Our spraying teams treat small and terraced fields that tractors can't enter.
We need a battery-powered six-rotor drone (hexacopter) that carries and sprays liquid crop treatments.

1. Volume: 3,000 drones a year.
2. It carries 10 litres and sprays up to 5 litres a minute at up to 3.5 bar, through the nozzle bodies that we stock: G1/4 thread, 110 degree fan tips.
3. Take-off mass with a full tank is 25 kg at most. Our operating permit sets this.
4. It hovers for 10 minutes with a full tank on one of our existing packs: 12 cells, 44.4 V, 16 Ah, 148 x 190 x 66 mm, 4 kg, with an AS150U anti-spark plug.
5. One person changes the pack in the field without tools and without reaching across the propellers.
6. Full thrust is at least twice the take-off weight, for gusts and quick stops.
7. Ready to fly, it is no more than 2.3 m across the propeller tips and 700 mm high.
8. Packed for the truck, it fits 1,200 x 1,100 x 700 mm with the spray gear still on. One person packs it by hand, without tools or loose parts.
9. The tank is filled from a can through a clear opening of at least 75 mm.
10. It stands with a full tank on a 15 degree slope.
11. Crop may brush the spray gear. Allow 10 N sideways at a nozzle.
12. It works in rain, dust and its own spray mist, and is rinsed with a hose after each day. Treatments include fertiliser and pesticide.
13. The pilot needs a forward view, also at dusk, and must be able to tell the tail from the nose. The drone flies satellite-guided rows.

The designer's answer:

**What ten litres ask of six rotors**

The dry mass budget is 15.6 kg with the pack. Ten litres of water make that 25.6 kg, or 251 N, so each rotor carries 42 N in hover. For quick stops I size each arm for 110 N at 6,000 rpm: 6 x 110 / 251 = 2.6 times the weight.

Hovering full takes an estimated 3.3 kW, which is 3,300 / 44.4 = 74 A. Ten minutes use 550 Wh of the pack's 710 Wh.

**Span against packed size**

The rotor axes lie on a 703.5 mm radius and the propellers are 608 mm across. Neighbouring discs clear each other by 703.5 - 608 = 95.5 mm, and the span is 2,015 mm.

| Choice | Alternative | Why it loses |
|---|---|---|
| 608 mm propellers | 700 mm on an 800 mm radius, filling the 2.3 m | It saves about 13% of the ideal hover power, but with the same fold pivot and spray gear it packs to about 1.22 m |
| Arms fold sideways | Arms fold down | The nozzles hang 308 mm under the arm. From a pivot at radius 324 they would swing in through the tank |
| Nozzles hang from the two side arms | A fixed boom on the legs | The outer nozzles are 1,643 mm apart, so a boom needs folds of its own |
| Pack between tank and body | Pack on the roof | It too needs the rear blades laid back, and its mounts would pierce the canopy that keeps rain off the avionics |
| Screwed locking sleeve | Toggle latch | The fold bears 110 x 0.38 = 42 N m. Over a 42 mm joint that puts 1 kN on one catch |

The tank hangs between the legs and the pack lies in a well in its roof. About 110 mm stays free above the pack, which goes in from the rear.

**An arm that folds and still points its rotor up**

The inner arm is an octagonal aluminium extrusion, 36 mm across flats, so it can't turn in the body or the hinge. At the body's mouth it sees 110 x 515 = 57 N m; on 2,300 mm3 that is 25 MPa. The outer arm is a 30 x 27 mm carbon tube. At its rivet holes the moment is 36 N m and the modulus about 745 mm3: 48 MPa before local peaks.

The fold turns 113 degrees about one M4 bolt. A threaded half shell on the inner side receives a tongue on the tube. The sleeve screws over both, and its 1 in 10 cone wedges them together. Off its thread it stays captive on the tube. A clip on each hinge catches the neighbour's folded tube. With the blades laid back, all six arms are swung most of the way in; then each is pushed home into its clip.

**Rotor drive**

| Per rotor | Needed | Available |
|---|---|---|
| Torque in hover, 3,800 rpm | 1.1 N m (estimate) | 1.5 N m rated |
| Torque at 6,000 rpm | 3 N m (estimate) | 3 N m peak |
| Speed | 6,000 rpm | 180 rpm/V x 44.4 = 8,000 rpm unloaded |

The motor drives the propeller directly. At 6,000 rpm its torque has nothing in hand, and its speed under load isn't shown: a thrust stand must settle both, and if either falls short the motor must grow. Two 626 bearings carry the 6 mm shaft. Lift passes from the bell to the shaft's head, then through a clip and shim to the lower bearing. Vanes under the bell's lid draw air through the windings.

Each blade pulls outward with an estimated 2,300 N. Its 6 mm pin is held in both hub and top plate: 2,300 / (2 x 28.3) = 41 MPa in shear. The bronze bush presses on the nylon with 2,300 / (12 x 10) = 19 MPa.

**Liquid path**

The tank floor rises 9 degrees from a flat sump at the outlet. A bought diaphragm pump delivers 5 litres a minute at 3.5 bar. That is 29 W of hydraulic work from a 60 W unit. The hose is 12 x 8 mm as far as the tee, then 8 x 5 mm to each side. Each of the four nozzles gets 1.25 litres a minute.

**Pieces, materials and processes at 3,000 a year**

| Pieces | Material | Process | What it asks of the shape |
|---|---|---|---|
| Body, hinges, sleeves, clips, leg fittings, drop fittings | PA6-GF30 | Injection moulding | Draft, even ribs; the body's sockets are formed by cores that pass each other |
| Blades, 18,000 of each hand | PA6-GF30 | Moulded round a bronze bush | Gate at the root |
| Canopy | ASA | Injection moulding | 2 mm wall |
| Pod halves, bells | Aluminium A380 | Die casting, then machining | Draft; stock at the bell's seats |
| Propeller hubs, top plates | Aluminium 6061-T6 | Milling | Pin holes cut in one set-up |
| Stator carriers | Aluminium 6061-T6 | Turning | Two bearing seats |
| Inner arms | Aluminium 6063-T6 | Extrusion, sawn and drilled | Thick lands for threads |
| Legs, skids, braces, drop tubes | Aluminium 6061-T6 | Sawn tube | Straight, with cross holes only |
| Tank | HDPE | Rotational moulding | Rounded edges; threads in moulded-in inserts |
| Seals | Sponge, EPDM | Die cutting | Flat outlines |
| Tank necks and caps | HDPE | Injection moulding | Necks of the tank's own plastic, to weld |
| Motor shafts | Stainless steel 420 | Cold heading, hardening, grinding | A head that takes the lift |
| Pod lenses | PC | Injection moulding | Draft |
| Camera bracket | Aluminium 5052-H32 | Laser cutting, one bend | One flat blank |
| Avionics and battery plates | Phenolic laminate | Cut from sheet | Flat outlines |

Stators, magnet rings, carbon tube, pump, flow meter, fittings, nozzles, avionics, camera and satellite antenna are bought.

**Wires, hoses and water**

The pack plugs in on a rear leg. Two AWG6 wires enter the belly to a distribution board with one outlet per arm. AWG12 pairs run inside the arms, with slack at the fold and a sponge grommet near the outer end of each tube. Each motor controller is potted in its finned pod. A sponge seal under the canopy sheds rain, and the body drains downward. Spray hoses run up the front legs and under the side arms.

**Assembly and service**

Inserts, board and belly cover go into the body first, then the landing gear. Finished arms push in to their stops and take two screws and a root cap each. Tank, spray gear, avionics, canopy and propellers follow. To take an arm out again, the canopy and avionics plate come off first; then its cap, screws, plugs and any outside hose or lead are undone.

**Check against the brief**

| Need | Verdict |
|---|---|
| 10 litres | To be tested by filling the first tanks |
| 5 L/min, 3.5 bar | **Missed** at the nozzles on paper: the pump is rated for just this, and each side's 5 mm hose loses about 0.2 bar at 2.5 L/min. A pump with that much in hand has to be chosen, then tested through the hoses |
| 25 kg take-off | **Missed**: 25.6 kg on the budget |
| 10 minutes' hover | 77% of the pack on paper, 89% at the heavier mass below; to be tested |
| Pack change | No tools: a hook-and-loop strap and one plug. The reach from the rear, about 0.9 m in below the propellers to the strap, is to be tested. That is more than an arm's length, so the rear propellers' blades must first be laid back, which lets the user in 0.3 m closer, and the motors stay locked until armed by radio |
| Twice the weight in thrust | 2.6 times by calculation, but for seconds only: the cut-back to 150 A leaves (150 / 74)^(2/3) = 1.6 times; to be tested |
| 2.3 m, 700 mm high | Met: 2,015 mm, and 603 mm over the antenna |
| Packed size, by hand | Size met: about 1,040 x 970 x 603 mm; packing by hand is to be tested |
| 75 mm filler | Met: 86 mm |
| 15 degree slope | Met: even with all mass at arm height (475 mm) the load shifts 127 mm; the skids reach at least 217 mm from the centre |
| 10 N at a nozzle | 7 MPa in the drop tube; whole drop to be tested |
| Rain, dust, mist, rinsing | To be tested, with dust and spray drawn through the open motors. Whether the polyurethane hoses, acetal fittings and EPDM seals resist your fertilisers and pesticides has to be worked out for each product |
| View, tail, guidance | Fitted: nose camera with two lamps, tail lamp, raised antenna; the view at dusk is to be tested |

Mass is the main weakness. Summing the pieces gives nearer 18 kg dry, an estimate to be weighed. At that mass the permit allows only about 7 litres, and with ten the thrust is 660 / 275 = 2.4 times the weight. Hover power grows with mass to the power 1.5, so ten minutes would then take 550 x (28 / 25.6)^1.5 = 630 Wh, 89% of the pack. The dry mass must fall by 3 kg, and where has to be worked out; failing that, would you take 7 litres a fill or seek a permit for 28 kg? This, the pump, the pack change, the current limit and the fuses hold up release. The model that follows has the folding blades, and the current limit is a matter of settings, but the lighter parts, the stronger pump and the fuses are not in it yet.

Three hazards stay open. All motors at peak draw 300 A, above the 150 A plug's rating, so this is for seconds only. Each motor controller therefore measures its current over the shunt on its board and reports it back along the throttle wire. The flight controller adds up the six and must cut back to 150 A before the plug overheats, a time still to be tested. The motors have no fuses, because a blown one could drop the aircraft. But a short could start a fire, so each arm needs a fuse above its 50 A peak. Which fuse bears such peaks yet breaks a short at the full pack's 50 V, and where it finds room, has to be worked out. Four rotors still lift 440 N; landing on them has to be tested. Bells must be balanced and blades paired by hand on the bench.

design.py (build123d, millimetres) builds the pieces and their assembly, and ends with product, the parts list, where each made piece names the folder of its shop programs. Its other words: bodies: what moves as one, the first standing still; joins: how the copies of a body hold; joints: a tree, each at 0 in the pose drawn; stops: copies that meet at the end of a range; order: each copy with the way it comes from, and how far; show: about six seconds of the product at work; slings: cloth or cord fast to two bodies; limbs: a latch, tab or flap that bends as part of its piece; carries: the load of its use; yearly: how many are made in a year; spec: the ratings, loads, sizes and flows of such a product; drives: what moves each axis; tools: tool points with their payload; balances: it walks, flies, swims or balances; harnesses: wires and cables with their ends, holds and runs, cut to length. Part 1 of 4:

FILE: design.py
"""Folding six-rotor crop sprayer with a 10 litre tank. The nose points to -y."""

from functools import cache
from math import cos, degrees, hypot, pi, radians, sin, sqrt, tan

from build123d import *


# Layout
ARM_Z = 475
ARM_ANGLES = (0, 60, 120, 180, 240, 300)
ROTOR_R = 1407 / 2
ROTOR_POSE = (88, 157, 32, 91, 162, 37)
SPRAY_ARMS = (0, 3)
SIDES = (1, -1)
DRAFT = 1

# Fasteners
M3_CLEAR, M4_CLEAR, M5_CLEAR = 3.4, 4.5, 5.5
INSERT_SIZES, INSERT_BITE = {3: (4, 6), 4: (5, 8)}, 0.2  # knurl and length of the heat-set inserts
TAPPING_PILOT = 2.3  # ST2.9 screw

# Body, about the middle of the arm plane
SOCKET_R, ARM_STOP_R, WELL_R = 176, 80, 76
NOSE_Y = 172
BODY_QUARTER = [(SOCKET_R, 33), (138, 64), (118, 135), (54, NOSE_Y)]
BODY_TOP, BODY_BOTTOM, BODY_WALL, BODY_DRAFT = 28, -34, 3, 0.6
POST_R, POST_TOP = 158, 38
RIB, RIB_TOP, RIB_RINGS = 2.2, 25, (98, 120, 142, POST_R)
BRIDGES = (ARM_STOP_R, 89, 109, 131)  # where the bridges under and over an inner arm take turns
GLAND_D, GLAND_L, GLAND_PITCH, GLAND_SEAT = 48, 12, 1.5, 43  # M48 x 1.5
ARM_SCREW_R, ARM_BOSS_TOP = (98, 142), 24
BOARD_POSTS = [(x, y) for x in (-38, 38) for y in (-22, 22)]
BOARD_Z, BOARD_R, BOARD_T = -6, 46, 1.6
BELLY_WINDOW, BELLY_COVER, BELLY_T = (58, 76), (92, 92), 2.5
BELLY_LEADS = {"main": (0, 0, 15, 18), "feed": (17, -12, 4.6, 13), "signals": (6, -26, 4.6, 13)}  # x, y, bore and hole of each grommet
BELLY_SEAL_T, BELLY_GROOVE = 1.5, 1
DECK_POSTS = [(x, y) for x in (-88, 88) for y in (-34, 34)]
DECK_SIZE, DECK_Z, DECK_T = (186, 82), RIB_TOP, 4  # the plate is screwed down on the well's rim, and rings far above the rotors' speed
FLUTES, FLUTE_PITCH, FLUTE_H = 8, 13, 20
HUB_Y = 118
CAMERA_SCREW_X, CAMERA_SCREW_Z, CAMERA_TILT = 28, -15.5, 25
LEAD_HOLE, LEAD_HOLE_Z = 10.5, 18
WALL_LEADS = {"camera": ((14, -NOSE_Y), (0, 1, 0)), "tail": ((-7, NOSE_Y), (0, -1, 0)), "antenna": ((-130.2, 92), (*polar(1, -16), 0))}

# Canopy
CANOPY_WALL, SEAL_T, SEAL_SQUEEZE = 2, 3, 1  # the sponge seal sheds rain and spray; the room under it breathes and drains downward
CANOPY_Z = BODY_TOP + SEAL_T - SEAL_SQUEEZE
DOME_TOP, DOME_R = 71, 500
SPINE_TOP, SPINE_R, SPINE_SHIFT, SPINE_Y = 88, 450, 70, 14
CANOPY_SEAT = 43
GROOVES = [[(82, -166), (134, 6), (142, -8), (96, -160)], [(94, 50), (86, 166), (99, 160), (103, 60)]]

# Inner arm and fold; the hinge's origin is on the tube's axis, abreast of the pivot
ARM_AF, ARM_FLAT = 36, 16
ARM_WALL, ARM_LAND = 2, 4  # the wall, and the lands in it that take the screws
ARM_PLAY = 0.15
FOLD_R, PIVOT_Y, CLIP_Y = 324, -31, 30
FOLD, FOLD_END = 113, 115  # in the next arm's clip; and, without the clip, where the pod meets that arm's hinge
PIVOTS = [(0, PIVOT_Y), (0, CLIP_Y)]
SOCKET_FROM, SOCKET_TO, SOCKET_WALL = -86, -16, 3.5
ARM_L = FOLD_R + SOCKET_TO - ARM_STOP_R
HINGE_SCREW_X = (-68, -38)
KNUCKLE_X, KNUCKLE_H, FORK_H, WEB_X = 9, 24, 16, -9.5
BOLT_SEAT, NUT_TRAP = 21, 7.3  # the trap holds an ISO 10511 M4 nut
SHELL_D, SHELL_TO = 42, 44
THREAD_LEAD, THREAD_FROM, THREAD_TURNS, THREAD_H = 6, 13, 3, 1.3
SLEEVE_D, SLEEVE_L, SLEEVE_TURNS = 50, 65, 6.5
CONE_FROM, CONE_TAPER, TAKE_UP = 33, 1 / 10, 2  # the sleeve's cone wedges half shell, tube and tongue together; its mouth and floor stay free
SLEEVE_AT, SLEEVE_DEPTH = KNUCKLE_X + TAKE_UP, SLEEVE_L - 3
TONGUE_TO = SLEEVE_AT + SLEEVE_DEPTH - TAKE_UP
LOCK_RING, LOCK_RING_X = (35.5, 2), 66  # an O-ring drags in the cone and keeps the sleeve from walking off
RIVET_X, RIVET_D, RIVET_SEAT = 55, 4, 18  # two rivets clock the bonded tube in the tongue
RIVET_HOLE = RIVET_D + 0.1
TUBE_D, TUBE_WALL, TUBE_FROM = 30, 1.5, 13
TUBE_SEAT = TUBE_D + 0.2
CLIP_REACH, CLIP_T, CLIP_BITE, CLIP_OUT = 64.5, 9, 1.2, 37
CLIP_SLOT, CLIP_SLOT_FROM = 8, 40  # the slot lengthens the jaws
CLIP_POSE = (180, 180, 180, 180, 102, 180)
ROOT_CAP_D, ROOT_CAP_L, ROOT_SKIRT = 56, 13, 1
ROOT_SEAL_D, ROOT_SEAL_T, ROOT_SQUEEZE = 46, 2, 0.4
ROOT_CAP_R = SOCKET_R + GLAND_L + ROOT_SEAL_T - ROOT_SQUEEZE + 2.5 - ROOT_CAP_L
GROMMET_R, GROMMET_T, GROMMET_BORE = 296, 8, 9  # sponge grommets hold each arm's cable off the tubes' edges
HINGE_SEAT, CLIP_SPRING_H = ARM_AF / 2 + SOCKET_WALL + 0.5, 0.5

# Pod; its origin is where the rotor's axis meets the tube's
POD_R, POD_TOP, POD_BOTTOM, POD_WALL, FIN_BOTTOM = 37, 10, -20, 2.5, -26
NECK_FROM, TUBE_STOP, GROMMET_X = -95, -52, -66
TUBE_L = ROTOR_R + TUBE_STOP - FOLD_R - TUBE_FROM
CLAMP_SCREWS = [(x, y) for x in (-89, -80) for y in (-21, 21)]
CLAMP_TOP, CLAMP_GAP = 6, 0.5
KEY_X, KEY_TOP = -84.5, 20.5  # a screw enters the tube and sets the rotor's axis upright
NOSE_SCREWS = [(23, -22), (23, 22)]
DROP_SCREWS, ESC_Z = [(-20, -16), (-20, 16)], -15
ESC_SCREWS = [*DROP_SCREWS, (17.6, -14.3), (17.6, 14.3)]  # at both ends of the thermal pad
THERMAL_PAD, PAD_Y, PAD_SQUEEZE = (26, 32), 12, 0.5
POT_TOP, WEEP_X, WEEP_D = -10, -47, 2.5  # the controller is potted up to the cable way's sill; water runs over this to a weep hole
LAMP_X, LAMP_SIZE = 38, (16, 34)
LEAD_SLOT_Y = 25
CARRIER_PCD, CARRIER_D, CARRIER_T = 32, 39, 5.5
BEARING_D, BEARING_W, SHAFT_D = 19, 6, 6  # 626 bearing
BEARING_Z = (8, 29)
STATOR_D, STATOR_BORE, STATOR_Z, STATOR_H = 62, 24, 18.5, 15
BELL_D, BELL_TOP = 70, 42
RING_Z, RING_TOP, YOKE_BORE = 11.5, 36.5, 67
VANES, LID_Z = 12, BELL_TOP - 2.5  # the bell is a fan: it draws air up through the windings and throws it out under its lid
HUB_PCD, HUB_T, HUB_L, HUB_W = 20, 4.5, 76, 22
PIN_X, TOP_SCREW_X = 27.5, 11.5
PIN_D, PIN_L, BUSH_D = 6, 20, 12  # each blade's bush turns on a pin that is fitted in both hub and top plate
WASHER_T, ROOT_T, ROOT_R, TOP_PLATE_T = 1, 10, 12, 5.5
POST_H = ROOT_T + 2 * WASHER_T
PROP_D = 608
# Blade: radius, leading edge ahead of the pivot, chord, pitch angle, thickness
BLADE_ROWS = [(34, 9.5, 19, 0, 9.6), (43, 10.8, 26, 5, 7.2), (53, 12.8, 39, 12, 5.5), (63, 15, 50.5, 16, 4.7), (74, 16.2, 54.5, 17, 4.2), (115, 17.5, 51.5, 15, 4),
              (175, 17.5, 42.5, 11.5, 3.3), (235, 17, 32, 9, 2.6), (290, 15, 21.5, 7, 2), (299, 13.5, 17.5, 7, 1.7), (PROP_D / 2, 10, 11, 7, 1.4)]
BLADE_POSE = (0, -7, 0, 0, 0, 0, 0, 25, 0, 11, 0, 0)

# Landing gear; legs are measured from the skid's axis upward
SKID_X, SKID_Z, SKID_Y, SKID_L, SKID_D = 246, 17, -6, 446, 20
FOAM_L, FOAM_WALL = 135, 7.5
LEG_Y, LEG_D, LEG_WALL, SPLAY = 65, 18, 1.5, 18
LEG_TOP = (ARM_Z + BODY_BOTTOM - SKID_Z) / cos(radians(SPLAY))
SEAT_X = SKID_X - LEG_TOP * sin(radians(SPLAY))
LEG_FROM, LEG_L = 13, 424
SEAT_SCREWS, SEAT_T, SEAT_L = [(x, y) for x in (-10.5, 10.5) for y in (-17.5, 17.5)], 4, 46
SEAT_BOLT = 32
TEE_SCREWS, TEE_EAR = [(y, z) for y in (-15, 15) for z in (18, 38)], (4, 9)
TEE_NIP = 0.25  # each half meets the skid so much before the leg, and its screws spring it home
BRACKET_AT, BRACE_D, BRACE_WALL = 206, 14, 1
HOLDER_AT = 340

# Tank, about the middle of its ledges
TANK_Z, TANK_WALL, TANK_ROUND = 200, 3, 9
BELT_Z, LEDGE_X = -12, 134
BELT = [(34, -272, 16), (84, -240, 11), (146, -146, -3.6), *((x, y, BELT_Z) for x, y in ((163, -92), (163, 98), (144, 140), (96, 168)))]
BELT_SLOPES = [(6, 60), (12, 58), (27, 54), (22, 52), (14, 52), (18, 52), (20, 55), (10, 55)]  # lean of the wall above and below each stretch of the belt
TANK_TOP, WELL_FLOOR, SUMP_Z = 78, 56, -84
TANK_BOLT_X = 147
BLIND_L, BLIND_THREAD, BLIND_HEAD, BLIND_FOOT = 11.5, 10, 0.8, 3.5  # blind inserts are moulded in; the wall runs unbroken round them
FILLER_AT, FILLER_TILT = (0, -210, 56), 22
FILLER_D, FILLER_CORE, FILLER_PITCH, FILLER_H = 105, 101, 6, 28
FILLER_RIDGE, FILLER_TURNS, CAP_SKIRT = 17, 1.5, 4.5  # the cap's skirt centres it on the thread, and it shuts in two turns
CAP_D, CAP_H, VENT_D, TETHER_EYE, TETHER_T = 111, 24, 10, 18, 2
FILLER_GASKET, FILLER_SQUEEZE = (FILLER_D + 1.2, FILLER_D - 15, 4), 1.2  # closed-cell EPDM sponge
GASKET_T, GASKET_SQUEEZE = 3, 0.55  # the strainer's rim
OUTLET_Y, OUTLET_D, OUTLET_H = -84, 36, 21
NECK_STEP = 14  # each neck's spigot lies in a hole so much under its thread
FILLER_BORE, OUTLET_BORE = FILLER_D - NECK_STEP, OUTLET_D - NECK_STEP
OUTLET_PITCH, OUTLET_CAP_H = 2, 18
CAP_LAND, SKIRT_PLAY, THREAD_CHAMFER, CHAMFER_DEPTH = 0.4, 0.5, 0.5, 1.4
PIPE_D, DRAIN_D, PIPE_PITCH = 13.157, 16.662, 1.337  # G1/4 and G3/8
FLOOR_AT, FLOOR_TILT = (0, -55, SUMP_Z), 9
PUMP_Y, PUMP_SCREWS, PUMP_AXIS = 128, [(x, y) for x in (-33, 33) for y in (-17, 17)], 30
PORT_Y, ELBOW_X = -36, 80
METER_AT, TEE_AT, FITTING_Z = (24 - ELBOW_X, 22), (ELBOW_X - 16, 44), 15
BATTERY_SIZE, BATTERY_Y = (148, 190, 66), 14
PLATE_T, PLATE_SCREW_Y = 2, (-104, 136)
BUFFER_D, BUFFER_H, BUFFER_STUD = 15, 15, 10  # rubber buffers stop the pack fore and aft
BUFFERS = [(s * x, BATTERY_Y + end * (BATTERY_SIZE[1] + BUFFER_D) / 2) for x, end in ((50, -1), (24, 1)) for s in SIDES]
STRAP_Y, STRAP_W = -10, 25
SPARE_INSERTS = [(s * x, y) for s in SIDES for x, y in ((60, -140), (100, -76), (100, 66))]
FLOOR_INSERTS = [(x, y) for x in (-33, 33) for y in (40, 70)]
HOSE_D, MAIN_D = 8, 12  # to each drop; and from the tank through the pump to the tee
FITTINGS = {HOSE_D: (5, 15, 20, 12), MAIN_D: (8, 21, 28, 17)}  # each hose's bore, and its push-in mouth's diameter, reach and depth

# Drops and antenna
DROP_X, DROP_D, FORK_Z = DROP_SCREWS[0][0], 16, -205
NOZZLE_X, FORK_FALL = 138, 27
MAST_ARM, MAST_R, MAST_D, PUCK_Z = 3, 230, 6, 112

ADD, CUT = Mode.ADD, Mode.SUBTRACT
ON_BASE = (Align.CENTER, Align.CENTER, Align.MIN)


# Sketches and features that many pieces share

def polygon(points, plane=Plane.XY, r=0, grow=0):
    anticlockwise = sum(a[0] * b[1] - a[1] * b[0] for a, b in zip(points, [*points[1:], points[0]])) > 0
    with BuildSketch(plane) as sketch:
        Polygon(*(points if anticlockwise else points[::-1]), align=None)
        if grow:
            offset(amount=grow, kind=Kind.INTERSECTION)
        if r:
            fillet(sketch.vertices(), r)
    return sketch.sketch


def oblong(w, h, r=0, at=(0, 0), plane=Plane.XY):
    with BuildSketch(plane) as sketch:
        with Locations(at):
            if 2 * r >= min(w, h):
                SlotOverall(max(w, h), min(w, h), rotation=90 * (h > w))
            elif r:
                RectangleRounded(w, h, r)
            else:
                Rectangle(w, h)
    return sketch.sketch


def level(z):
    return Plane.XY.offset(z)


def across(x):
    return Plane.YZ.offset(x)


def polar(r, angle):
    return r * cos(radians(angle)), r * sin(radians(angle))


def circle_of(d, count=4, start=45):
    return [polar(d / 2, start + k * 360 / count) for k in range(count)]


def mirrored(half):
    """A closed outline from its half above the x axis."""
    return [*half, *((x, -y) for x, y in reversed(half) if y)]


def quartered(quarter):
    return mirrored([*quarter, *((-x, y) for x, y in reversed(quarter) if x)])


def rod(d, a, b, mode=ADD, draft=0):
    """A round boss or hole from a to b; with draft it narrows toward b."""
    way = Vector(b) - Vector(a)
    with Locations(Plane(a, z_dir=way)):
        if draft:
            Cone(d / 2, d / 2 - way.length * tan(radians(draft)), way.length, align=ON_BASE, mode=mode)
        else:
            Cylinder(d / 2, way.length, align=ON_BASE, mode=mode)


def bored(d, at, way, depth, mode=CUT):
    """A drilled hole with the drill's point."""
    with BuildPart(mode=Mode.PRIVATE) as drill:
        turned([(0, 0), (d / 2, 0), (d / 2, depth), (0, depth + d / 2 / tan(radians(59)))])
    add(Plane(at, z_dir=way) * drill.part, mode=mode)


def posts(d, places, z0, z1, mode=ADD, draft=0):
    """Upright bosses or holes from z0 to z1."""
    with Locations(*(Plane((x, y, z0), z_dir=(0, 0, z1 - z0)) for x, y in places)):
        if draft:
            Cone(d / 2, d / 2 - abs(z1 - z0) * tan(radians(draft)), abs(z1 - z0), align=ON_BASE, mode=mode)
        else:
            Cylinder(d / 2, abs(z1 - z0), align=ON_BASE, mode=mode)


def disc(d, z0, z1, mode=ADD, draft=0):
    posts(d, [(0, 0)], z0, z1, mode, draft)


def turned(profile, mode=ADD):
    """Revolves (radius, z) about z."""
    revolve(polygon(profile, Plane.XZ), Axis.Z, mode=mode)


def spindle(profile, mode=ADD):
    """Revolves (x, radius) about x."""
    revolve(polygon(profile), Axis.X, mode=mode)


def drafted(sketch, *heights, mode=ADD, draft=DRAFT):
    """Extrudes a sketch to each height, narrowing by the draft."""
    face = sketch.face()
    for height in heights:
        base = Plane(face.center(), z_dir=face.normal_at() * height)
        prism = extrude(face, abs(height), base.z_dir, mode=Mode.PRIVATE).solid()
        add(prism.draft(prism.faces().filter_by(base, reverse=True), base, draft), mode=mode)


def ring(outer, bore, length):
    with BuildPart() as piece:
        disc(outer, 0, length)
        disc(bore, 0, length, CUT)
    return piece.part


def octagon(grow=0, crown=0):
    """The inner arm's section, grown all round; the crown is draft on its upright flats."""
    a, b = ARM_AF / 2 + grow, ARM_FLAT / 2 + grow * tan(radians(22.5))
    return quartered([(a + crown, 0)] * bool(crown) + [(a, b), (b, a)])


# Body and canopy

BODY_OUTLINE, CANOPY_POSTS = quartered(BODY_QUARTER), circle_of(2 * POST_R, 6, 0)


def hexagon(apothem):
    return circle_of(2 * apothem / cos(radians(30)), 6, 30)


def seat_holes():
    return [(sx * (SEAT_X + x), sy * LEG_Y + y) for sx in SIDES for sy in SIDES for x, y in SEAT_SCREWS]


def body_hull():
    """The outer wall, which leans in from the rim, and the deck half way down."""
    lean = tan(radians(BODY_DRAFT))
    with BuildPart() as hull:
        drafted(polygon(BODY_OUTLINE, level(BODY_TOP)), BODY_BOTTOM - BODY_TOP, draft=BODY_DRAFT)
        for z, inset in ((BODY_TOP, BODY_WALL), (BODY_BOTTOM, BODY_WALL + (BODY_TOP + BODY_BOTTOM) * lean)):
            drafted(polygon(BODY_OUTLINE, level(z), grow=-inset), (1.2 if z > 0 else -1.2) - z, mode=CUT, draft=BODY_DRAFT)
        extrude(polygon(hexagon(WELL_R + 1.6)), BODY_WALL, both=True, mode=CUT)
        for k in range(FLUTES):  # along the tail's lower edge
            drafted(oblong(FLUTE_PITCH - 4, 6, 0, ((k - (FLUTES - 1) / 2) * FLUTE_PITCH, NOSE_Y + 1.2), level(BODY_BOTTOM)), FLUTE_H, mode=CUT, draft=2)
    return hull.part


def rib(a, b, thick=RIB):
    """A rib of the body from a to b, drafted up and down from the deck."""
    a, b = Vector(a), Vector(b)
    half = [(thick / 2 - 0.32, BODY_BOTTOM), (thick / 2, 0), (thick / 2 - 0.25, RIB_TOP)]
    section = Plane(a, x_dir=Vector(0, 0, 1).cross(b - a), z_dir=b - a)
    extrude(polygon([*half, *((-t, z) for t, z in reversed(half))], section), (b - a).length)


def body_web():
    """The six sockets and the web of ribs between them."""
    edge = tan(radians(30))
    with BuildPart() as spoke:
        extrude(polygon(octagon(3), across(WELL_R + 1)), SOCKET_R - WELL_R)
        well = [(-0.3, BODY_BOTTOM), (2.85, BODY_BOTTOM), (3.2, 0), (2.95, RIB_TOP), (0.35, RIB_TOP)]
        extrude(polygon([(WELL_R + x, z) for x, z in well], Plane.XZ), (WELL_R + 3) * edge, both=True)
        for r in RIB_RINGS:
            reach = {RIB_RINGS[-2]: 47, POST_R: 19.7}.get(r, r * edge)
            rib((r, -reach), (r, reach))
        for s in SIDES:
            rib((WELL_R + 2, s * 19.7), (SOCKET_R, s * 19.7), 4)
            rib((RIB_RINGS[0], s * 46), (RIB_RINGS[-2], s * 46))
        rib((RIB_RINGS[1], RIB_RINGS[1] * edge), polar(SOCKET_R, 30), 2.6)
        posts(10, [(r, 0) for r in ARM_SCREW_R], ARM_AF / 2, ARM_BOSS_TOP, draft=DRAFT)
        posts(9, [(r, 0) for r in ARM_SCREW_R], RIB_TOP, ARM_BOSS_TOP, CUT)
    with BuildPart() as web:
        with PolarLocations(0, len(ARM_ANGLES)):
            add(spoke.part)
        extrude(polygon(BODY_OUTLINE, level(BODY_BOTTOM), grow=-2), 80, mode=Mode.INTERSECT)
    return web.part


def socket_cores():
    """The mould's cores that pass each other in a socket, each with the side that it comes from."""
    shut, cores = tan(radians(3)), []
    ends = [*BRIDGES, SOCKET_R - BODY_WALL]
    for k, (x0, x1) in enumerate(zip(ends, ends[1:])):
        side, a, b = 1 - 2 * (k % 2), *octagon(ARM_PLAY)[0]
        far = a + 0.5
        lean = [0.011 if x in (ends[0], ends[-1]) else shut for x in (x0, x1)]
        with BuildPart() as core:
            extrude(polygon([(y, side * z) for y, z in ((-b, -a), (b, -a), (a, -b), (far, 39), (-far, 39), (-a, -b))], across(x0 - 5)), x1 - x0 + 10)
            flanks = [(x0 - 0.2 * (k == 0) - lean[0] * z, side * z) for z in (-a, 39)] + [(x1 + lean[1] * z, side * z) for z in (39, -a)]
            extrude(polygon(flanks, Plane.XZ), 30, both=True, mode=Mode.INTERSECT)
        cores.append((side, core.part))
    return cores


def body_holes():
    """Holes that are drilled in the moulding: diameter, start, way, depth."""
    radial = [(d, (*polar(r, angle), 0), (*polar(-1, angle), 0), depth) for angle in ARM_ANGLES for d, r, depth in ((GLAND_SEAT, SOCKET_R, BODY_WALL + 1), (TUBE_D, ARM_STOP_R, 6))]
    nose = [(M3_CLEAR, (s * CAMERA_SCREW_X, -NOSE_Y, CAMERA_SCREW_Z), (0, 1, 0), 6) for s in SIDES]
    leads = [(LEAD_HOLE, (x, y, LEAD_HOLE_Z), way, 6) for (x, y), way in WALL_LEADS.values()]
    return radial + nose + leads


@cache
def make_body(drilled=True):
    with BuildPart() as bosses:  # for the canopy, the board and belly cover, the avionics plate and the leg seats
        posts(8.6, CANOPY_POSTS, ARM_AF / 2 + 1, POST_TOP, draft=DRAFT)
        posts(8.6, BOARD_POSTS, BODY_BOTTOM + 1, BOARD_Z, draft=0.6)
        posts(8.6, DECK_POSTS, 0, DECK_Z, draft=0.6)
        posts(10.4, seat_holes(), 0, BODY_BOTTOM, draft=0.6)
        extrude(polygon(hexagon(WELL_R + 1.6), level(BODY_BOTTOM)) - oblong(*BELLY_WINDOW, 8, plane=level(BODY_BOTTOM)), BODY_WALL)
    with BuildPart() as holes:
        posts(M4_CLEAR, [at for r in ARM_SCREW_R for at in circle_of(2 * r, 6, 0)], ARM_AF / 2, BODY_TOP, draft=-DRAFT)
        for places, mouth, end in ((CANOPY_POSTS, POST_TOP, ARM_AF / 2 + 3), (DECK_POSTS, DECK_Z, 1.2),
                                   (BOARD_POSTS, BOARD_Z, BOARD_Z - 13), (BOARD_POSTS, BODY_BOTTOM, BODY_BOTTOM + 13)):
            posts(INSERT_SIZES[3][0] - INSERT_BITE, places, mouth, end, draft=0.55)
        posts(INSERT_SIZES[4][0] - INSERT_BITE, seat_holes(), BODY_BOTTOM, -4, draft=0.55)
        for d, at, way, depth in body_holes() * drilled:
            bored(d, at, way, depth, ADD)
    with BuildPart() as body:
        add([body_hull(), body_web(), bosses.part])
        add([holes.part, *(Rot(0, 0, angle) * core for _, core in socket_cores() for angle in ARM_ANGLES)], mode=CUT)
    return body.part


def dome_z(x, y):
    return DOME_TOP - DOME_R + sqrt(DOME_R**2 - x * x - y * y)


def crown(top, radius, at=(0, 0)):
    """A flat dome over the whole canopy."""
    reach = 260
    with BuildPart() as dome:
        with BuildSketch(Plane.XZ):
            with BuildLine():
                edge = (reach, top - radius + sqrt(radius**2 - reach**2))
                RadiusArc((0, top), edge, radius)
                Polyline(edge, (reach, -50), (0, -50), (0, top))
            make_face()
        revolve(axis=Axis.Z)
    return Pos(at) * dome.part


@cache
def canopy_form(inset=0):
    """The canopy's outside, or with an inset the room under it."""
    lift = SPINE_R - sqrt(SPINE_R**2 - SPINE_SHIFT**2)
    flank = [(x - 1.25 * inset, z) for x, z in ((86, 30), (28, 100))]
    with BuildPart() as spine:
        loft([polygon([(s * (x - narrow), z) for s in SIDES for x, z in flank[::s]], Plane.XZ.offset(y)) for y, narrow in ((-180, 24), (0, 0), (180, 24))])
        for s in SIDES:
            add(crown(SPINE_TOP + lift - inset, SPINE_R, (s * SPINE_SHIFT, SPINE_Y)), mode=Mode.INTERSECT)
    with BuildPart() as form:
        add(crown(DOME_TOP - inset, DOME_R))
        for s in SIDES:
            for groove in GROOVES:
                corners = [Vector(s * x, y, dome_z(x, y) - 4 - inset) for x, y in groove]
                along, side = corners[1] - corners[0], corners[2] + corners[3] - corners[0] - corners[1]
                floor = Plane(corners[0], z_dir=side.cross(along) * s)
                flat = [tuple(floor.to_local_coords(c))[:2] for c in corners]
                drafted(polygon(flat, floor.offset(14), grow=14 * tan(radians(35)) + inset / 2), -14, mode=CUT, draft=35)
        add(spine.part)
        drafted(polygon(BODY_OUTLINE, level(CANOPY_Z - inset), grow=0.3 - 0.8 * inset), 60, mode=Mode.INTERSECT, draft=14)
    return form.part


@cache
def make_canopy():
    with BuildPart() as canopy:
        add(canopy_form())
        add(canopy_form(CANOPY_WALL), mode=CUT)
        extrude(polygon(BODY_OUTLINE, level(CANOPY_Z), grow=0.5) - polygon(BODY_OUTLINE, level(CANOPY_Z), grow=-1), 2)
        posts(9.6, CANOPY_POSTS, CANOPY_SEAT + 0.6, POST_TOP, draft=DRAFT)
        posts(9.6, CANOPY_POSTS, CANOPY_SEAT + 0.6, CANOPY_SEAT + 2.6, draft=DRAFT)
        posts(7.2, CANOPY_POSTS, CANOPY_SEAT + 6, CANOPY_SEAT, CUT, DRAFT)
        posts(4.2, CANOPY_POSTS, POST_TOP, CANOPY_SEAT, CUT)
    return canopy.part


def make_canopy_seal():
    with BuildPart() as seal:
        extrude(polygon(BODY_OUTLINE, grow=0.3), SEAL_T)
        extrude(polygon(BODY_OUTLINE, grow=-BODY_WALL - 0.2), SEAL_T, mode=CUT)
    return seal.part


def belly_frame(play=0):
    """The band round the belly's window in which its seal lies."""
    x, y = (size / 2 for size in BELLY_WINDOW)
    outline = quartered([(x, y - 4), (x - 4, y)])
    return polygon(outline, grow=5 + play) - polygon(outline, grow=1 - play)


def make_belly_seal():
    with BuildPart() as seal:
        extrude(belly_frame(), BELLY_SEAL_T)
    return seal.part


def make_belly_cover():
    with BuildPart() as cover:
        drafted(oblong(*BELLY_COVER, 8), -BELLY_T)
        drafted(oblong(*(size - 0.8 for size in BELLY_WINDOW), 7.6), 2)
        drafted(oblong(*(size - 4 for size in BELLY_WINDOW), 6, plane=level(2)), -2, mode=CUT)
        posts(M3_CLEAR + 0.2, BOARD_POSTS, 0, -BELLY_T, CUT)
        extrude(belly_frame(0.3), -BELLY_GROOVE, mode=CUT)
        for x, y, _, hole in BELLY_LEADS.values():
            posts(hole, [(x, y)], 0, -BELLY_T, CUT)
    return cover.part


POWER_OUTLINE, MAIN_PAD_X, MAIN_PAD_HOLE = hexagon(BOARD_R), 7, 6


def make_power_board():
    with BuildPart() as board:
        extrude(polygon(POWER_OUTLINE), BOARD_T)
        posts(3.2, BOARD_POSTS, 0, BOARD_T, CUT)
        posts(MAIN_PAD_HOLE, [(s * MAIN_PAD_X, 0) for s in SIDES], 0, BOARD_T, CUT)
    return board.part


def make_avionics_plate():
    with BuildPart() as plate:
        extrude(oblong(*DECK_SIZE, 5), DECK_T)
        posts(M3_CLEAR + 0.2, DECK_POSTS, 0, DECK_T, CUT)
    return plate.part


BRACKET_T, BRACKET_BEND, BRACKET_RISE, SHELF = 3, 3, 12, (36, 30)
BRACKET_BAR, BAR_SCREWS = (2 * CAMERA_SCREW_X + 12, 14), [(s * CAMERA_SCREW_X, 0) for s in SIDES]
SHELF_SCREWS = [(x, -20) for x in (-10, 10)]
# The shelf's top face; the bracket's own frame has its back on z = 0 and y up the body's wall
ON_SHELF = Pos(0, BRACKET_RISE, BRACKET_T + BRACKET_BEND) * Rot(CAMERA_TILT - 90, 0, 0) * Pos(0, 0, BRACKET_T + BRACKET_BEND)


def make_camera_bracket():
    with BuildPart() as bracket:
        extrude(oblong(*BRACKET_BAR, 3), BRACKET_T)
        extrude(oblong(SHELF[0], BRACKET_RISE, 0, (0, BRACKET_RISE / 2)), BRACKET_T)
        revolve(bracket.faces().sort_by(Axis.Y)[-1], Axis((0, BRACKET_RISE, BRACKET_T + BRACKET_BEND), (1, 0, 0)), 90 + CAMERA_TILT)
        extrude(oblong(*SHELF, 0, (0, -SHELF[1] / 2), Plane(ON_SHELF)), -BRACKET_T)
        posts(M3_CLEAR, BAR_SCREWS, 0, BRACKET_T, CUT)
        with Locations(ON_SHELF):
            posts(M3_CLEAR, SHELF_SCREWS, 0, -BRACKET_T, CUT)
    return bracket.part


# Arm

def arm_holes():
    """The inner arm's tapped holes: thread, place, way in."""
    hinge = [FOLD_R + x - ARM_STOP_R for x in HINGE_SCREW_X]
    top = [(4, (x, 0, ARM_AF / 2), (0, 0, -1)) for x in [r - ARM_STOP_R for r in ARM_SCREW_R] + hinge]
    return top + [(3, (x, s * ARM_AF / 2, 0), (0, -s, 0)) for x in hinge for s in SIDES]


ARM_EIGHTH = [(ARM_AF / 2 - ARM_LAND, 2.4), (ARM_AF / 2 - ARM_WALL, 4), (ARM_AF / 2 - ARM_WALL, 7.2)]
ARM_HOLLOW = quartered([*ARM_EIGHTH, *((z, y) for y, z in reversed(ARM_EIGHTH))])


def make_inner_arm():
    with BuildPart() as arm:
        extrude(polygon(octagon(), across(0)), ARM_L)
        extrude(polygon(ARM_HOLLOW, across(0)), ARM_L, mode=CUT)
        for d, at, way in arm_holes():
            rod(d, at, Vector(at) + Vector(way) * 2 * ARM_LAND, CUT)
    return arm.part


def make_root_cap(blank=False):
    with BuildPart() as cap:
        disc(ROOT_CAP_D - 2, 0, ROOT_CAP_L, draft=DRAFT)
        chamfer(cap.edges().sort_by(Axis.Z)[-1], 1)
        for k in range(36):
            drafted(oblong(2, 2.6, 0, (ROOT_CAP_D / 2 - 1, 0), Plane.XY.rotated((0, 0, 10 * k))), ROOT_CAP_L - 2)
        cap_bore(GLAND_D, ROOT_CAP_L - 2.5, GLAND_PITCH, blank, ROOT_SKIRT)
        disc(hypot(ARM_AF, ARM_FLAT) + 0.6, 0, ROOT_CAP_L, CUT)
    return cap.part


def make_root_gland(blank=False):
    """The socket's threaded mouth, bonded into the body's wall."""
    r, stock = GLAND_D / 2, 0.2 * blank
    with BuildPart() as gland:
        turned([(0, -BODY_WALL), (GLAND_SEAT / 2 - 0.05, -BODY_WALL), (GLAND_SEAT / 2 - 0.05, 0), (r + 2 * stock, 0), (r + stock, GLAND_L - THREAD_CHAMFER),
                (r + stock - CHAMFER_DEPTH, GLAND_L), (0, GLAND_L)])
        drafted(polygon(octagon(0.35), level(-BODY_WALL)), GLAND_L + BODY_WALL, mode=CUT, draft=0.6)
    return gland.part


def make_root_seal():
    with BuildPart() as seal:
        disc(ROOT_SEAL_D, 0, ROOT_SEAL_T)
        extrude(polygon(octagon(-0.2)), ROOT_SEAL_T, mode=CUT)
    return seal.part


def make_arm_grommet():
    with BuildPart() as grommet:
        extrude(polygon(ARM_HOLLOW, grow=0.5), GROMMET_T)
        disc(GROMMET_BORE, 0, GROMMET_T, CUT)
    return grommet.part


def make_tube_grommet():
    return ring(TUBE_D - 2 * TUBE_WALL + 1, GROMMET_BORE, GROMMET_T)


def helical(section, angle, lead):
    """Sweeps (z, radius) along so many degrees of a right-hand thread about z."""
    with BuildPart() as thread:
        with BuildLine() as path:
            Helix(lead, lead * angle / 360, section[0][1])
        sweep(polygon([(r, z) for z, r in section], Plane.XZ), path.line, is_frenet=True)
    return thread.part


def square_groove(width, bore, d, lead, angle=360):
    return helical([(-width / 2, bore / 2 - 0.7), (-width / 2, d / 2), (width / 2, d / 2), (width / 2, bore / 2 - 0.7)], angle, lead)


def cone(x):
    """The place and radius of the fold's locking cone."""
    return x, (SHELL_D - CONE_TAPER * (x - CONE_FROM)) / 2


def screwed(angle, start):
    return Pos(start + THREAD_LEAD * angle / 360, 0, 0) * Rot(angle, 0, 0)


LUG_WEB, TONGUE_BORE, TONGUE_GATE = 5.5, TUBE_D - 1.2, SHELL_TO + 5
TONGUE_FLAT = cone(TONGUE_GATE)[1] - 0.7
SLEEVE_BORE, SLEEVE_GROOVE = SHELL_D + 0.2, (2.5, SHELL_D + 2 * THREAD_H + 0.5)  # the groove's width and diameter
GROOVE_FROM = THREAD_FROM - SLEEVE_AT + 0.1
RELIEF = (GROOVE_FROM + (THREAD_TURNS - 0.45) * THREAD_LEAD, GROOVE_FROM + (THREAD_TURNS + 0.6) * THREAD_LEAD)
SLEEVE_CONE = [(x - SLEEVE_AT, r) for x, r in (cone(CONE_FROM - (SLEEVE_BORE - SHELL_D) / CONE_TAPER), cone(SLEEVE_AT + SLEEVE_DEPTH))]
SLEEVE_INSIDE = [(0, SLEEVE_BORE / 2 + 0.5), (0.5, SLEEVE_BORE / 2), *SLEEVE_CONE]
TONGUE_SEAT = [(TONGUE_TO, TUBE_SEAT / 2 + 0.5), (TONGUE_TO - 0.5, TUBE_SEAT / 2), (TUBE_FROM, TUBE_SEAT / 2)]


def cable_way():
    with BuildPart() as way:
        drafted(polygon(quartered([(16.6, 10), (10, 16.6)]), across(SOCKET_TO)), 8)
    return way.part


@cache
def make_hinge_socket(drilled=True):
    knuckle = [(-30, -17), (-13, PIVOT_Y - 8), (4, PIVOT_Y - 8), (KNUCKLE_X, PIVOT_Y - 2), (KNUCKLE_X, CLIP_Y + 2), (4, CLIP_Y + 7), (-5, CLIP_Y + 7), (-12.5, 17), (-13, 8)]
    pockets = [[(-24, -20), (-12, -35), (-7, -35), (-7, -27), (-13, -20)], [(-10, -19), (-4, -25), (6.5, -25), (6.5, -14), (-10, -14)], [(-23, -12), (6.5, -12), (6.5, -1), (-16.5, -1)],
               [(-15, 1), (6.5, 1), (6.5, 12), (-9.5, 12)], [(-10.5, 14), (6.5, 14), (6.5, 24), (-7.5, 24)], [(-26.5, -18), (-12, -18), (-12, -14), (-25, -14)]]
    outer = ARM_AF / 2 + SOCKET_WALL
    with BuildPart() as arc:
        revolve(polygon([(-1.1, SHELL_D / 2 - 0.4), (-0.85, SHELL_D / 2 + THREAD_H), (0.85, SHELL_D / 2 + THREAD_H), (1.1, SHELL_D / 2 - 0.4)], Plane.XY.rotated((-30, 0, 0))), Axis.X, 60)
    ridge = Rot(0, degrees(THREAD_LEAD / (pi * SHELL_D)), 0) * arc.part
    with BuildPart() as ridges:
        add([screwed(start + 360 * k, THREAD_FROM) * ridge for k in range(THREAD_TURNS) for start in (-55, 55)])
        split(bisect_by=Plane.XZ.offset(-18.4), keep=Keep.TOP)
    with BuildPart() as hinge:
        # Half shell, with a thread that is broken at the parting
        spindle([(KNUCKLE_X - 2, 0), (KNUCKLE_X - 2, SHELL_D / 2), cone(CONE_FROM), cone(SHELL_TO - 1.5), (SHELL_TO, SHELL_D / 2 - 4), (SHELL_TO, 0)])
        split(bisect_by=Plane.XZ, keep=Keep.BOTTOM)
        add(ridges.part)
        drafted(polygon(knuckle, r=3), KNUCKLE_H, -KNUCKLE_H, draft=0.6)
        for s in SIDES:
            for pocket in pockets:
                drafted(polygon(pocket, level(s * KNUCKLE_H), r=1), -s * 4.5, mode=CUT)
        drafted(oblong(30, 2 * FORK_H + 0.6, 0, (WEB_X - 18, 0), Plane.XZ.offset(45)), -35, mode=CUT, draft=0.6)
        drafted(oblong(60, 2 * FORK_H + 0.5, 0, (0, 0), Plane.XZ.offset(-45)), 23.5, mode=CUT, draft=0.6)
        extrude(polygon(octagon(SOCKET_WALL, 0.15), across(SOCKET_FROM)), WEB_X - 0.5 - SOCKET_FROM)
        extrude(polygon(octagon(SOCKET_WALL + 0.8, 0.15), across(SOCKET_FROM)), 3)
        # Seat of the inner arm with eight bearing ribs, cable way, and the fork for the tongue
        drafted(polygon(octagon(ARM_PLAY + 1.15), across(SOCKET_FROM)), SOCKET_TO - SOCKET_FROM, mode=CUT, draft=0.55)
        with Locations(across(SOCKET_FROM)), PolarLocations(ARM_AF / 2 + ARM_PLAY + 0.8, 4), GridLocations(0, 7.5, 1, 2):
            Box(1.6, 2, SOCKET_TO - SOCKET_FROM, align=ON_BASE)
        add(cable_way(), mode=CUT)
        drafted(oblong(KNUCKLE_X - WEB_X + 1, 2 * FORK_H + 0.5, 0, ((KNUCKLE_X + WEB_X) / 2 + 0.4, 0), Plane.XZ.offset(45)), -62, mode=CUT, draft=0.6)
        rod(TUBE_D + 0.05, (KNUCKLE_X - 2, 0, 0), (SHELL_TO, 0, 0), CUT)
        for s in SIDES:
            posts(4.2, PIVOTS, s * FORK_H, s * KNUCKLE_H, CUT, -0.6)
        posts(8, PIVOTS, KNUCKLE_H, BOLT_SEAT, CUT, DRAFT)
        for x, y in PIVOTS:
            drafted(polygon([(x + u, y + v) for u, v in hexagon(NUT_TRAP / 2)], level(-KNUCKLE_H)), KNUCKLE_H - BOLT_SEAT, mode=CUT)
        posts(15, [(sum(HINGE_SCREW_X) / 2, 0)], outer - 1, HINGE_SEAT, draft=DRAFT)
        for x in HINGE_SCREW_X:
            posts(8.5, [(x, 0)], outer - 1, HINGE_SEAT, draft=DRAFT)
            for s in SIDES:
                rod(6, (x, s * (outer - 1), 0), (x, s * HINGE_SEAT, 0))
            if drilled:
                rod(M4_CLEAR, (x, 0, 0), (x, 0, HINGE_SEAT), CUT)
                rod(M3_CLEAR, (x, -outer - 1, 0), (x, outer + 1, 0), CUT)
    return hinge.part


def make_hinge_tongue(drilled=True):
    face, r, barrel = KNUCKLE_X - 0.3, SHELL_D / 2, SHELL_D / 2 - 0.5
    lug = [(face, -12), (2, -13), (-6.5, PIVOT_Y + 4), (-6.5, PIVOT_Y - 3), (-3, PIVOT_Y - 6.1), (6.6, PIVOT_Y - 6.3), (face, PIVOT_Y - 2)]
    groove = [cone(LOCK_RING_X - 1.6), (LOCK_RING_X - 1.2, LOCK_RING[0] / 2), (LOCK_RING_X + 1.2, LOCK_RING[0] / 2), cone(LOCK_RING_X + 1.6)]
    with BuildPart() as neck:  # the barrel runs on into the lug, as high as the fork lets it
        drafted(polygon([(LUG_WEB, -1.5), (KNUCKLE_X + 3, -1.5), (KNUCKLE_X + 3, -r - 3), (LUG_WEB, -r - 3)]), FORK_H - 0.4, 0.4 - FORK_H)
        spindle([(0, 0), (0, barrel + 1.2), (face - 0.3, barrel + 1.2), (KNUCKLE_X + 0.7, barrel - 0.1), (KNUCKLE_X + 4, barrel - 0.1), (KNUCKLE_X + 4, 0)], Mode.INTERSECT)
    with BuildPart() as tongue:
        spindle([(KNUCKLE_X + 0.1, 0), (KNUCKLE_X + 0.8, barrel), (CONE_FROM, barrel), cone(CONE_FROM + 3), *groove, cone(TONGUE_TO - 1), (TONGUE_TO, cone(TONGUE_TO)[1] - 1), (TONGUE_TO, 0)])
        for s in SIDES:
            drafted(oblong(2 * SHELL_TO + 1.6, SHELL_D, 0, (0, r - 0.45), level(s * (r + 1))), -s * (r + 1), mode=CUT, draft=0.6)
            posts(2 * RIVET_D + 0.6, [(RIVET_X, 0)], s * RIVET_SEAT, s * r, CUT, -2)
        extrude(oblong(30, 4, 0, (TONGUE_GATE, TONGUE_FLAT + 2)), r, both=True, mode=CUT)  # a flat sinks the gate under the sleeve
        drafted(polygon(lug), FORK_H - 0.15, 0.15 - FORK_H, draft=0.6)
        add(neck.part)
        for z in (-12, -6, 0, 6, 12):
            drafted(oblong(50, 3, 0, (PIVOT_Y, z), across(-7)), 7.8 + LUG_WEB, mode=CUT)
        rod(TONGUE_BORE, (TUBE_FROM, 0, 0), (LUG_WEB - 0.2, 0, 0), CUT, DRAFT)
        if drilled:
            spindle([(TONGUE_TO, 0), *TONGUE_SEAT, (TUBE_FROM, 0)], CUT)
            posts(4.1, [(0, PIVOT_Y)], -FORK_H, FORK_H, CUT)
            posts(RIVET_HOLE, [(RIVET_X, 0)], -r, r, CUT)
        else:
            rod(TONGUE_BORE, (TUBE_FROM, 0, 0), (TONGUE_TO, 0, 0), CUT, -0.52)
    return tongue.part


def make_arm_tube():
    """The holes for the rivets and the pod's key screw are drilled in one jig."""
    return make_tube(TUBE_D, TUBE_WALL, TUBE_L, [(RIVET_HOLE, RIVET_X - TUBE_FROM, (1, 0, 0), True), (RIVET_HOLE, TUBE_L + KEY_X - TUBE_STOP, (1, 0, 0), False)])


def make_lock_sleeve(blank=False):
    r, depth = SLEEVE_D / 2, SLEEVE_DEPTH
    rings = [point for x in range(8, SLEEVE_L - 6, 6) for point in ((x - 0.8, r), (x, r - 0.4), (x + 0.8, r))]
    groove = Plane.YZ * square_groove(SLEEVE_GROOVE[0], SLEEVE_BORE, SLEEVE_GROOVE[1], THREAD_LEAD)
    with BuildPart() as sleeve:
        spindle([(0, 0), (0, r), *rings, (SLEEVE_L - 2, r), (SLEEVE_L, r - 2), (SLEEVE_L, 0)])
        for s in SIDES:
            drafted(oblong(SLEEVE_L - 18, 6, 1.5, (SLEEVE_L / 2 + 2, s * (r - 0.8))), 6, -6, draft=2)
            for x in (-11.2, 11.2):
                drafted(oblong(20.8, 8.6, 1, (SLEEVE_L / 2 + 2 + x, 0), Plane.XZ.offset(-s * (r + 4))), s * 3.9, mode=CUT)
        rod(TUBE_D + 0.6, (0, 0, 0), (SLEEVE_L, 0, 0), CUT)
        if blank:
            spindle([(0, 0), (0, SLEEVE_BORE / 2 - 0.1), *((x, radius - 0.3) for x, radius in SLEEVE_CONE), (depth, 0)], CUT)
        else:
            spindle([(0, 0), *SLEEVE_INSIDE, (depth, 0)], CUT)
            for k in range(-1, THREAD_TURNS):
                add(screwed(360 * k, GROOVE_FROM) * groove, mode=CUT)
            rod(SLEEVE_GROOVE[1] + 0.2, (RELIEF[0], 0, 0), (RELIEF[1], 0, 0), CUT)
    return sleeve.part


def make_stowage_clip():
    hub, jaw = FORK_H - CLIP_SPRING_H, TUBE_D / 2
    side = mirrored([(2, hub), (16, hub), (34, 11.5), (47, 11), (CLIP_REACH - 8, jaw + 2.3), (CLIP_REACH + 1, jaw + 3.6), (CLIP_REACH + 16, jaw + 2.2)])
    mouth = mirrored([(CLIP_REACH, jaw - CLIP_BITE), (CLIP_REACH + 7, jaw - CLIP_BITE), (CLIP_REACH + 17, jaw + 0.8)])
    pockets = [[(6, 1), (15, 1), (15, 13), (6, 13)], [(17, 1), (26, 1), (26, 10.8), (17, 13)], [(28, 1), (36.5, 1), (36.5, 8), (28, 9.5)],
               [(38.5, 6.4), (49, 6.4), (49, 8.6), (38.5, 8.6)]]
    with BuildPart() as clip:
        drafted(polygon(side, Plane.XZ), CLIP_T / 2, -CLIP_T / 2)
        disc(11, -FORK_H, hub)
        for s in SIDES:
            rod(TUBE_D, (CLIP_REACH, 0, 0), (CLIP_REACH, s * CLIP_T, 0), CUT, -DRAFT)
            drafted(polygon(mouth, Plane.XZ.offset(s * CLIP_T / 2)), -s * CLIP_T / 2, mode=CUT)
            drafted(oblong(TUBE_D, CLIP_SLOT, CLIP_SLOT / 2, (CLIP_SLOT_FROM + jaw, 0), Plane.XZ.offset(s * CLIP_T / 2)), -s * CLIP_T / 2, mode=CUT)
            for pocket in pockets:
                for up in SIDES:
                    drafted(polygon([(x, up * z) for x, z in pocket], Plane.XZ.offset(s * CLIP_T / 2), 0.6), -s * 3.2, mode=CUT)
        for s in SIDES:
            disc(4.2, 0, s * FORK_H, CUT, -0.6)
    return clip.part


# Pod, motor and propeller

def pod_half(way, height):
    """Neck, clamp ears and cooling ribs, above (1) or below (-1) the tube's axis."""
    r = TUBE_D / 2 + POD_WALL
    spindle([(NECK_FROM - 0.6, 0), (NECK_FROM, r), (TUBE_STOP - 3, r), (-POD_R - 0.6, r + 0.2), (-POD_R, 0)])
    split(bisect_by=Plane.XY, keep=Keep.TOP if way > 0 else Keep.BOTTOM)
    drafted(oblong(68, 39, 2, (-60, 0)), way * 3, draft=2)
    drafted(oblong(17, 36, 2, (-33.5, 0)), way * min(height - 0.5, 13), draft=2)
    for y in {y for _, y in CLAMP_SCREWS}:
        drafted(oblong(18, 12, 4, (sum(x for x, _ in CLAMP_SCREWS) / 4, y * 0.93)), way * (CLAMP_TOP + (way < 0)), draft=2)
    for k in range(7):
        drafted(oblong(2, 38, 0, (-72.5 + 4.4 * k, 0)), way * 10, draft=2)
    turned([(0, 0), (POD_R, 0), (POD_R - height * 0.035, way * (height - 1)), (POD_R - height * 0.035 - 1, way * height), (0, way * height)])


def pod_hollow(way, height):
    """Tube seat, cable way and room of a pod half, and the gap that lets the clamp close."""
    r, room = TUBE_D / 2, height - POD_WALL
    spindle([(NECK_FROM - 1, 0), (NECK_FROM - 1, r), (TUBE_STOP, r), (TUBE_STOP + 0.1, r - 1.5), (-41, r - 1.5), (-40, 0)], CUT)
    drafted(oblong(20, 24, 0, (-35, 0)), way * min(room - 0.5, -POT_TOP), mode=CUT, draft=3)
    turned([(0, 0), (POD_R - POD_WALL, 0), (POD_R - POD_WALL - room * 0.05, way * (room - 1)), (POD_R - POD_WALL - room * 0.05 - 1, way * room), (0, way * room)], CUT)
    extrude(oblong(2 * (TUBE_STOP - 1 - NECK_FROM), 60, 0, (NECK_FROM, 0)), CLAMP_GAP, both=True, mode=CUT)


@cache
def make_motor_mount(drilled=True):
    with BuildPart() as mount:
        pod_half(1, POD_TOP)
        drafted(oblong(22, 40, 4, (LAMP_X - 1, 0)), POD_WALL, draft=2)
        posts(9, [(KEY_X, 0)], POD_TOP, KEY_TOP, draft=2)
        pod_hollow(1, POD_TOP)
        posts(7.6, NOSE_SCREWS, POD_TOP - POD_WALL, 0, draft=2)
        disc(STATOR_BORE, 0, POD_TOP, CUT)
        extrude(oblong(20, 7, 3.5, (0, -LEAD_SLOT_Y)), POD_TOP, mode=CUT)
        posts(M3_CLEAR, circle_of(CARRIER_PCD), 0, POD_TOP, CUT)
        if drilled:
            posts(M3_CLEAR, CLAMP_SCREWS, 0, CLAMP_TOP, CUT)
            posts(3, NOSE_SCREWS, 0, POD_TOP, CUT)
            posts(4, [(KEY_X, 0)], POD_TOP, KEY_TOP, CUT)
    return mount.part


@cache
def make_esc_housing(drilled=True):
    floor = POD_BOTTOM + POD_WALL
    with BuildPart() as housing:
        pod_half(-1, -POD_BOTTOM)
        drafted(oblong(22, 40, 4, (LAMP_X - 1, 0)), POD_BOTTOM, draft=2)
        for k in range(-2, 11):
            x = DROP_X + 4.7 * k
            drafted(oblong(2.1, 2 * min(sqrt(34**2 - x * x), 17 if x > 16 else 34), 0, (x, 0), level(POD_BOTTOM)), FIN_BOTTOM - POD_BOTTOM, draft=3)
        posts(7, ESC_SCREWS, POD_BOTTOM, FIN_BOTTOM, draft=3)
        pod_hollow(-1, -POD_BOTTOM)
        drafted(oblong(22, 35, 2, (LAMP_X - 3.5, 0)), floor, mode=CUT, draft=3)
        extrude(oblong(LAMP_SIZE[0] - 7, LAMP_SIZE[1] - 7, 2, (LAMP_X, 0), level(floor)), -POD_WALL, mode=CUT)
        posts(7.6, NOSE_SCREWS, floor, 0, draft=2)
        posts(7, ESC_SCREWS, floor, ESC_Z, draft=3)
        if drilled:
            posts(3, CLAMP_SCREWS + ESC_SCREWS, 0, FIN_BOTTOM, CUT)
            posts(M3_CLEAR, NOSE_SCREWS, 0, POD_BOTTOM, CUT)
            posts(WEEP_D, [(WEEP_X, 0)], POT_TOP, POD_BOTTOM, CUT)
    return housing.part


ESC_OUTLINE = mirrored([(44.2, 13.5), (42.5, 15.6), (25, 15.6), (20, 18.5), (17, 20), (17, 26), (9, 30.5), (-9, 30.5), (-22, 23), (-30, 11)])
SUPPLY_X, PHASE_Y, PAD_PITCH = -21, 17.4, 8.8  # wire pads

PHASES = {"U": 1 - PAD_PITCH, "V": 1, "W": 1 + PAD_PITCH}


def make_esc_board():
    with BuildPart() as board:
        extrude(polygon(ESC_OUTLINE), BOARD_T)
        posts(3.2, ESC_SCREWS, 0, BOARD_T, CUT)
        posts(3, [*((SUPPLY_X, s * PAD_PITCH / 2) for s in SIDES), *((x, PHASE_Y) for x in PHASES.values())], 0, BOARD_T, CUT)
    return board.part


def make_thermal_pad():
    return make_case((*THERMAL_PAD, ESC_Z - POD_BOTTOM - POD_WALL + PAD_SQUEEZE))


PAD_AT = Pos(PHASES["V"], PAD_Y, POD_BOTTOM + POD_WALL)
# The resin flows round each part of the board; here each group of parts has one room: its middle, size and height
PART_ROOMS = {"capacitors": ((32.3, 0), (22, 26.6), 13), "high side": ((2.3, 23.5), (26, 8), 1.1), "low side": ((2.3, 10.3), (26, 8), 1.1), "ceramics": ((-13.2, 20), (3, 10), 2.1),
              "drivers": ((4, -4.5), (32.5, 11), 1.8), "shunt": ((-14.4, -4.3), (5.6, 19.6), 1.4), "logic": ((0.5, -21.4), (30, 13), 1.9), "coil": ((-7.2, -17.6), (5.5, 5.5), 4),
              "clamp": ((-24, 9.6), (7, 3.4), 2.6), "input": ((-26.2, -7.5), (3.4, 5), 1.3), "lamp": ((34.5, 0), (9, 14), -BOARD_T - 1.4)}


def make_potting():
    with BuildPart() as resin:
        disc(2 * POD_R - 4, POD_BOTTOM + 1, POT_TOP)
        extrude(oblong(20, 36, 2, (LAMP_X - 2, 0), level(POD_BOTTOM + 1)), POT_TOP - POD_BOTTOM - 1)
        add([make_esc_housing(drilled=False), PAD_AT * make_thermal_pad()], mode=CUT)
        extrude(polygon(ESC_OUTLINE, level(ESC_Z)), BOARD_T, mode=CUT)
        for at, size, height in PART_ROOMS.values():
            extrude(oblong(*size, 0, at, level(ESC_Z + BOARD_T)), height, mode=CUT)
        posts(5.7, ESC_SCREWS, ESC_Z + BOARD_T, ESC_Z + BOARD_T + 1.7, CUT)
    return resin.part


def make_pod_lens():
    with BuildPart() as lens:
        drafted(oblong(*LAMP_SIZE, 4), -7, draft=12)
        drafted(oblong(*(size - 4 for size in LAMP_SIZE), 2), -5, mode=CUT, draft=12)
        extrude(oblong(*(size + 0.6 for size in LAMP_SIZE), 4) - oblong(*(size - 2 for size in LAMP_SIZE), 3), -1.5)
    return lens.part


CARRIER_Z = (BEARING_Z[0] - 0.5, BEARING_Z[1] + BEARING_W)
CARRIER_FOOT = [(STATOR_BORE / 2 - 0.65, CARRIER_Z[0]), (STATOR_BORE / 2 - 0.15, CARRIER_Z[0] + 0.5), (STATOR_BORE / 2 - 0.15, POD_TOP), (CARRIER_D / 2, POD_TOP)]
CARRIER_TOWER = [(STATOR_BORE / 2 - 0.53, CARRIER_Z[1]), (STATOR_BORE / 2 - 0.03, CARRIER_Z[1] - 0.5), (STATOR_BORE / 2 - 0.03, STATOR_Z), (13.5, STATOR_Z),
                 (13.5, POD_TOP + CARRIER_T), (CARRIER_D / 2, POD_TOP + CARRIER_T)]
CARRIER_BORE, BEARING_SEAT = 16.5, BEARING_D + 0.02  # the outer rings are set in retaining compound, which holds them when the carrier is hot


def bearing_seat(mouth, floor):
    lead = 0.4 if floor > mouth else -0.4
    return [(BEARING_D / 2 + 0.4, mouth), (BEARING_SEAT / 2, mouth + lead), (BEARING_SEAT / 2, floor), (CARRIER_BORE / 2, floor)]


def make_stator_carrier():
    with BuildPart() as carrier:
        turned([*CARRIER_FOOT, *CARRIER_TOWER[::-1], *bearing_seat(CARRIER_Z[1], BEARING_Z[1]), *bearing_seat(CARRIER_Z[0], BEARING_Z[0] + BEARING_W)[::-1]])
        posts(3, circle_of(CARRIER_PCD), POD_TOP, POD_TOP + CARRIER_T, CUT)
    return carrier.part


BELL_SPIGOT = [(YOKE_BORE / 2 - 0.43, CARRIER_Z[1]), (YOKE_BORE / 2 - 0.03, CARRIER_Z[1] + 0.4), (YOKE_BORE / 2 - 0.03, RING_TOP)]
BELL_BORE = SHAFT_D - 0.03


def make_bell(blank=False):
    r, spigot, skirt = BELL_D / 2, YOKE_BORE / 2 - 0.03, CARRIER_Z[1]
    seat = [(spigot + 0.3, skirt), (spigot + 0.45, RING_TOP)] if blank else BELL_SPIGOT
    spokes = [level(LID_Z).rotated((0, 0, 360 * k / VANES)) for k in range(VANES)]
    with BuildPart() as feet:  # they carry the magnet ring; the air leaves between them
        for spoke in spokes:
            drafted(oblong(10, 9, 0, (spigot, 0), spoke), skirt - LID_Z - 1, draft=4)
        turned([(30.6, LID_Z), (31.2, skirt), *seat, (r - 0.2, RING_TOP), (r, LID_Z)], Mode.INTERSECT)
    with BuildPart() as bell:
        turned([(0, skirt), (4.3, skirt), (4.4, skirt + 1.5), (13, skirt + 1.5), (14, LID_Z), (r, LID_Z), (r - 0.1, BELL_TOP - 1.2), (r - 4, BELL_TOP), (0, BELL_TOP)])
        add(feet.part)
        for spoke in spokes:
            drafted(oblong(19, 2.2, 0, (22.5, 0), spoke), -2.2, draft=6)
        if blank:
            disc(5, skirt, BELL_TOP, CUT, 3)
        else:
            disc(BELL_BORE, skirt, BELL_TOP, CUT)
            posts(3, circle_of(HUB_PCD), skirt, BELL_TOP, CUT)
    return bell.part


SHIM_T, SHAFT_GROUND, SHAFT_PRESS = 0.5, SHAFT_D - 0.01, SHAFT_D + 0.005  # the shaft slides through the bearings (g5), and is tight in the bell
GROOVE_TOP = BEARING_Z[0] - SHIM_T
SHAFT_FROM, SHAFT_HEAD, CLIP_GROOVE = GROOVE_TOP - 2.5, (8.99, 2), (5, 0.75)  # the ground head centres the hub; groove for DIN 6799 5
SHAFT_STEP = CARRIER_Z[1] + 0.5


def make_motor_shaft():
    r, head, groove, z = SHAFT_GROUND / 2, SHAFT_HEAD[0] / 2, CLIP_GROOVE[0] / 2, GROOVE_TOP
    with BuildPart() as shaft:
        turned([(0, SHAFT_FROM), (r - 0.4, SHAFT_FROM), (r, SHAFT_FROM + 0.4), (r, z - CLIP_GROOVE[1]), (groove, z - CLIP_GROOVE[1]), (groove, z), (r, z), (r, SHAFT_STEP),
                (SHAFT_PRESS / 2, SHAFT_STEP + 0.3), (SHAFT_PRESS / 2, BELL_TOP), (head, BELL_TOP), (head, BELL_TOP + SHAFT_HEAD[1] - 0.4), (head - 0.4, BELL_TOP + SHAFT_HEAD[1]), (0, BELL_TOP + SHAFT_HEAD[1])])
    return shaft.part


def make_stator():
    with BuildPart() as stator:
        disc(41, STATOR_Z, STATOR_Z + STATOR_H)
        with Locations((0, 0, STATOR_Z + STATOR_H / 2)), PolarLocations(25, 24):
            Box(9.6, 4.8, STATOR_H + 6)
        with Locations((0, 0, STATOR_Z)):
            add(ring(STATOR_D, STATOR_D - 3, STATOR_H))
        disc(STATOR_BORE, 0, BELL_TOP, CUT)
    return stator.part


def make_magnet_ring():
    with BuildPart() as rotor:
        with Locations((0, 0, STATOR_Z)):
            add(ring(YOKE_BORE, STATOR_D + 0.8, STATOR_H))
            with PolarLocations(STATOR_D / 2 + 1, 28):
                Box(5, 1.4, STATOR_H, align=ON_BASE, mode=CUT)
        with Locations((0, 0, RING_Z)):
            add(ring(BELL_D, YOKE_BORE, RING_TOP - RING_Z))
    return rotor.part


PIN_PLACES, TOP_SCREWS = [(s * PIN_X, 0) for s in SIDES], [(s * TOP_SCREW_X, 0) for s in SIDES]
PIN_SEAT, PIN_FIT, PIN_DEPTH = PIN_D - 0.02, PIN_D + 0.02, 4.2  # reamed in the hub and in the top plate
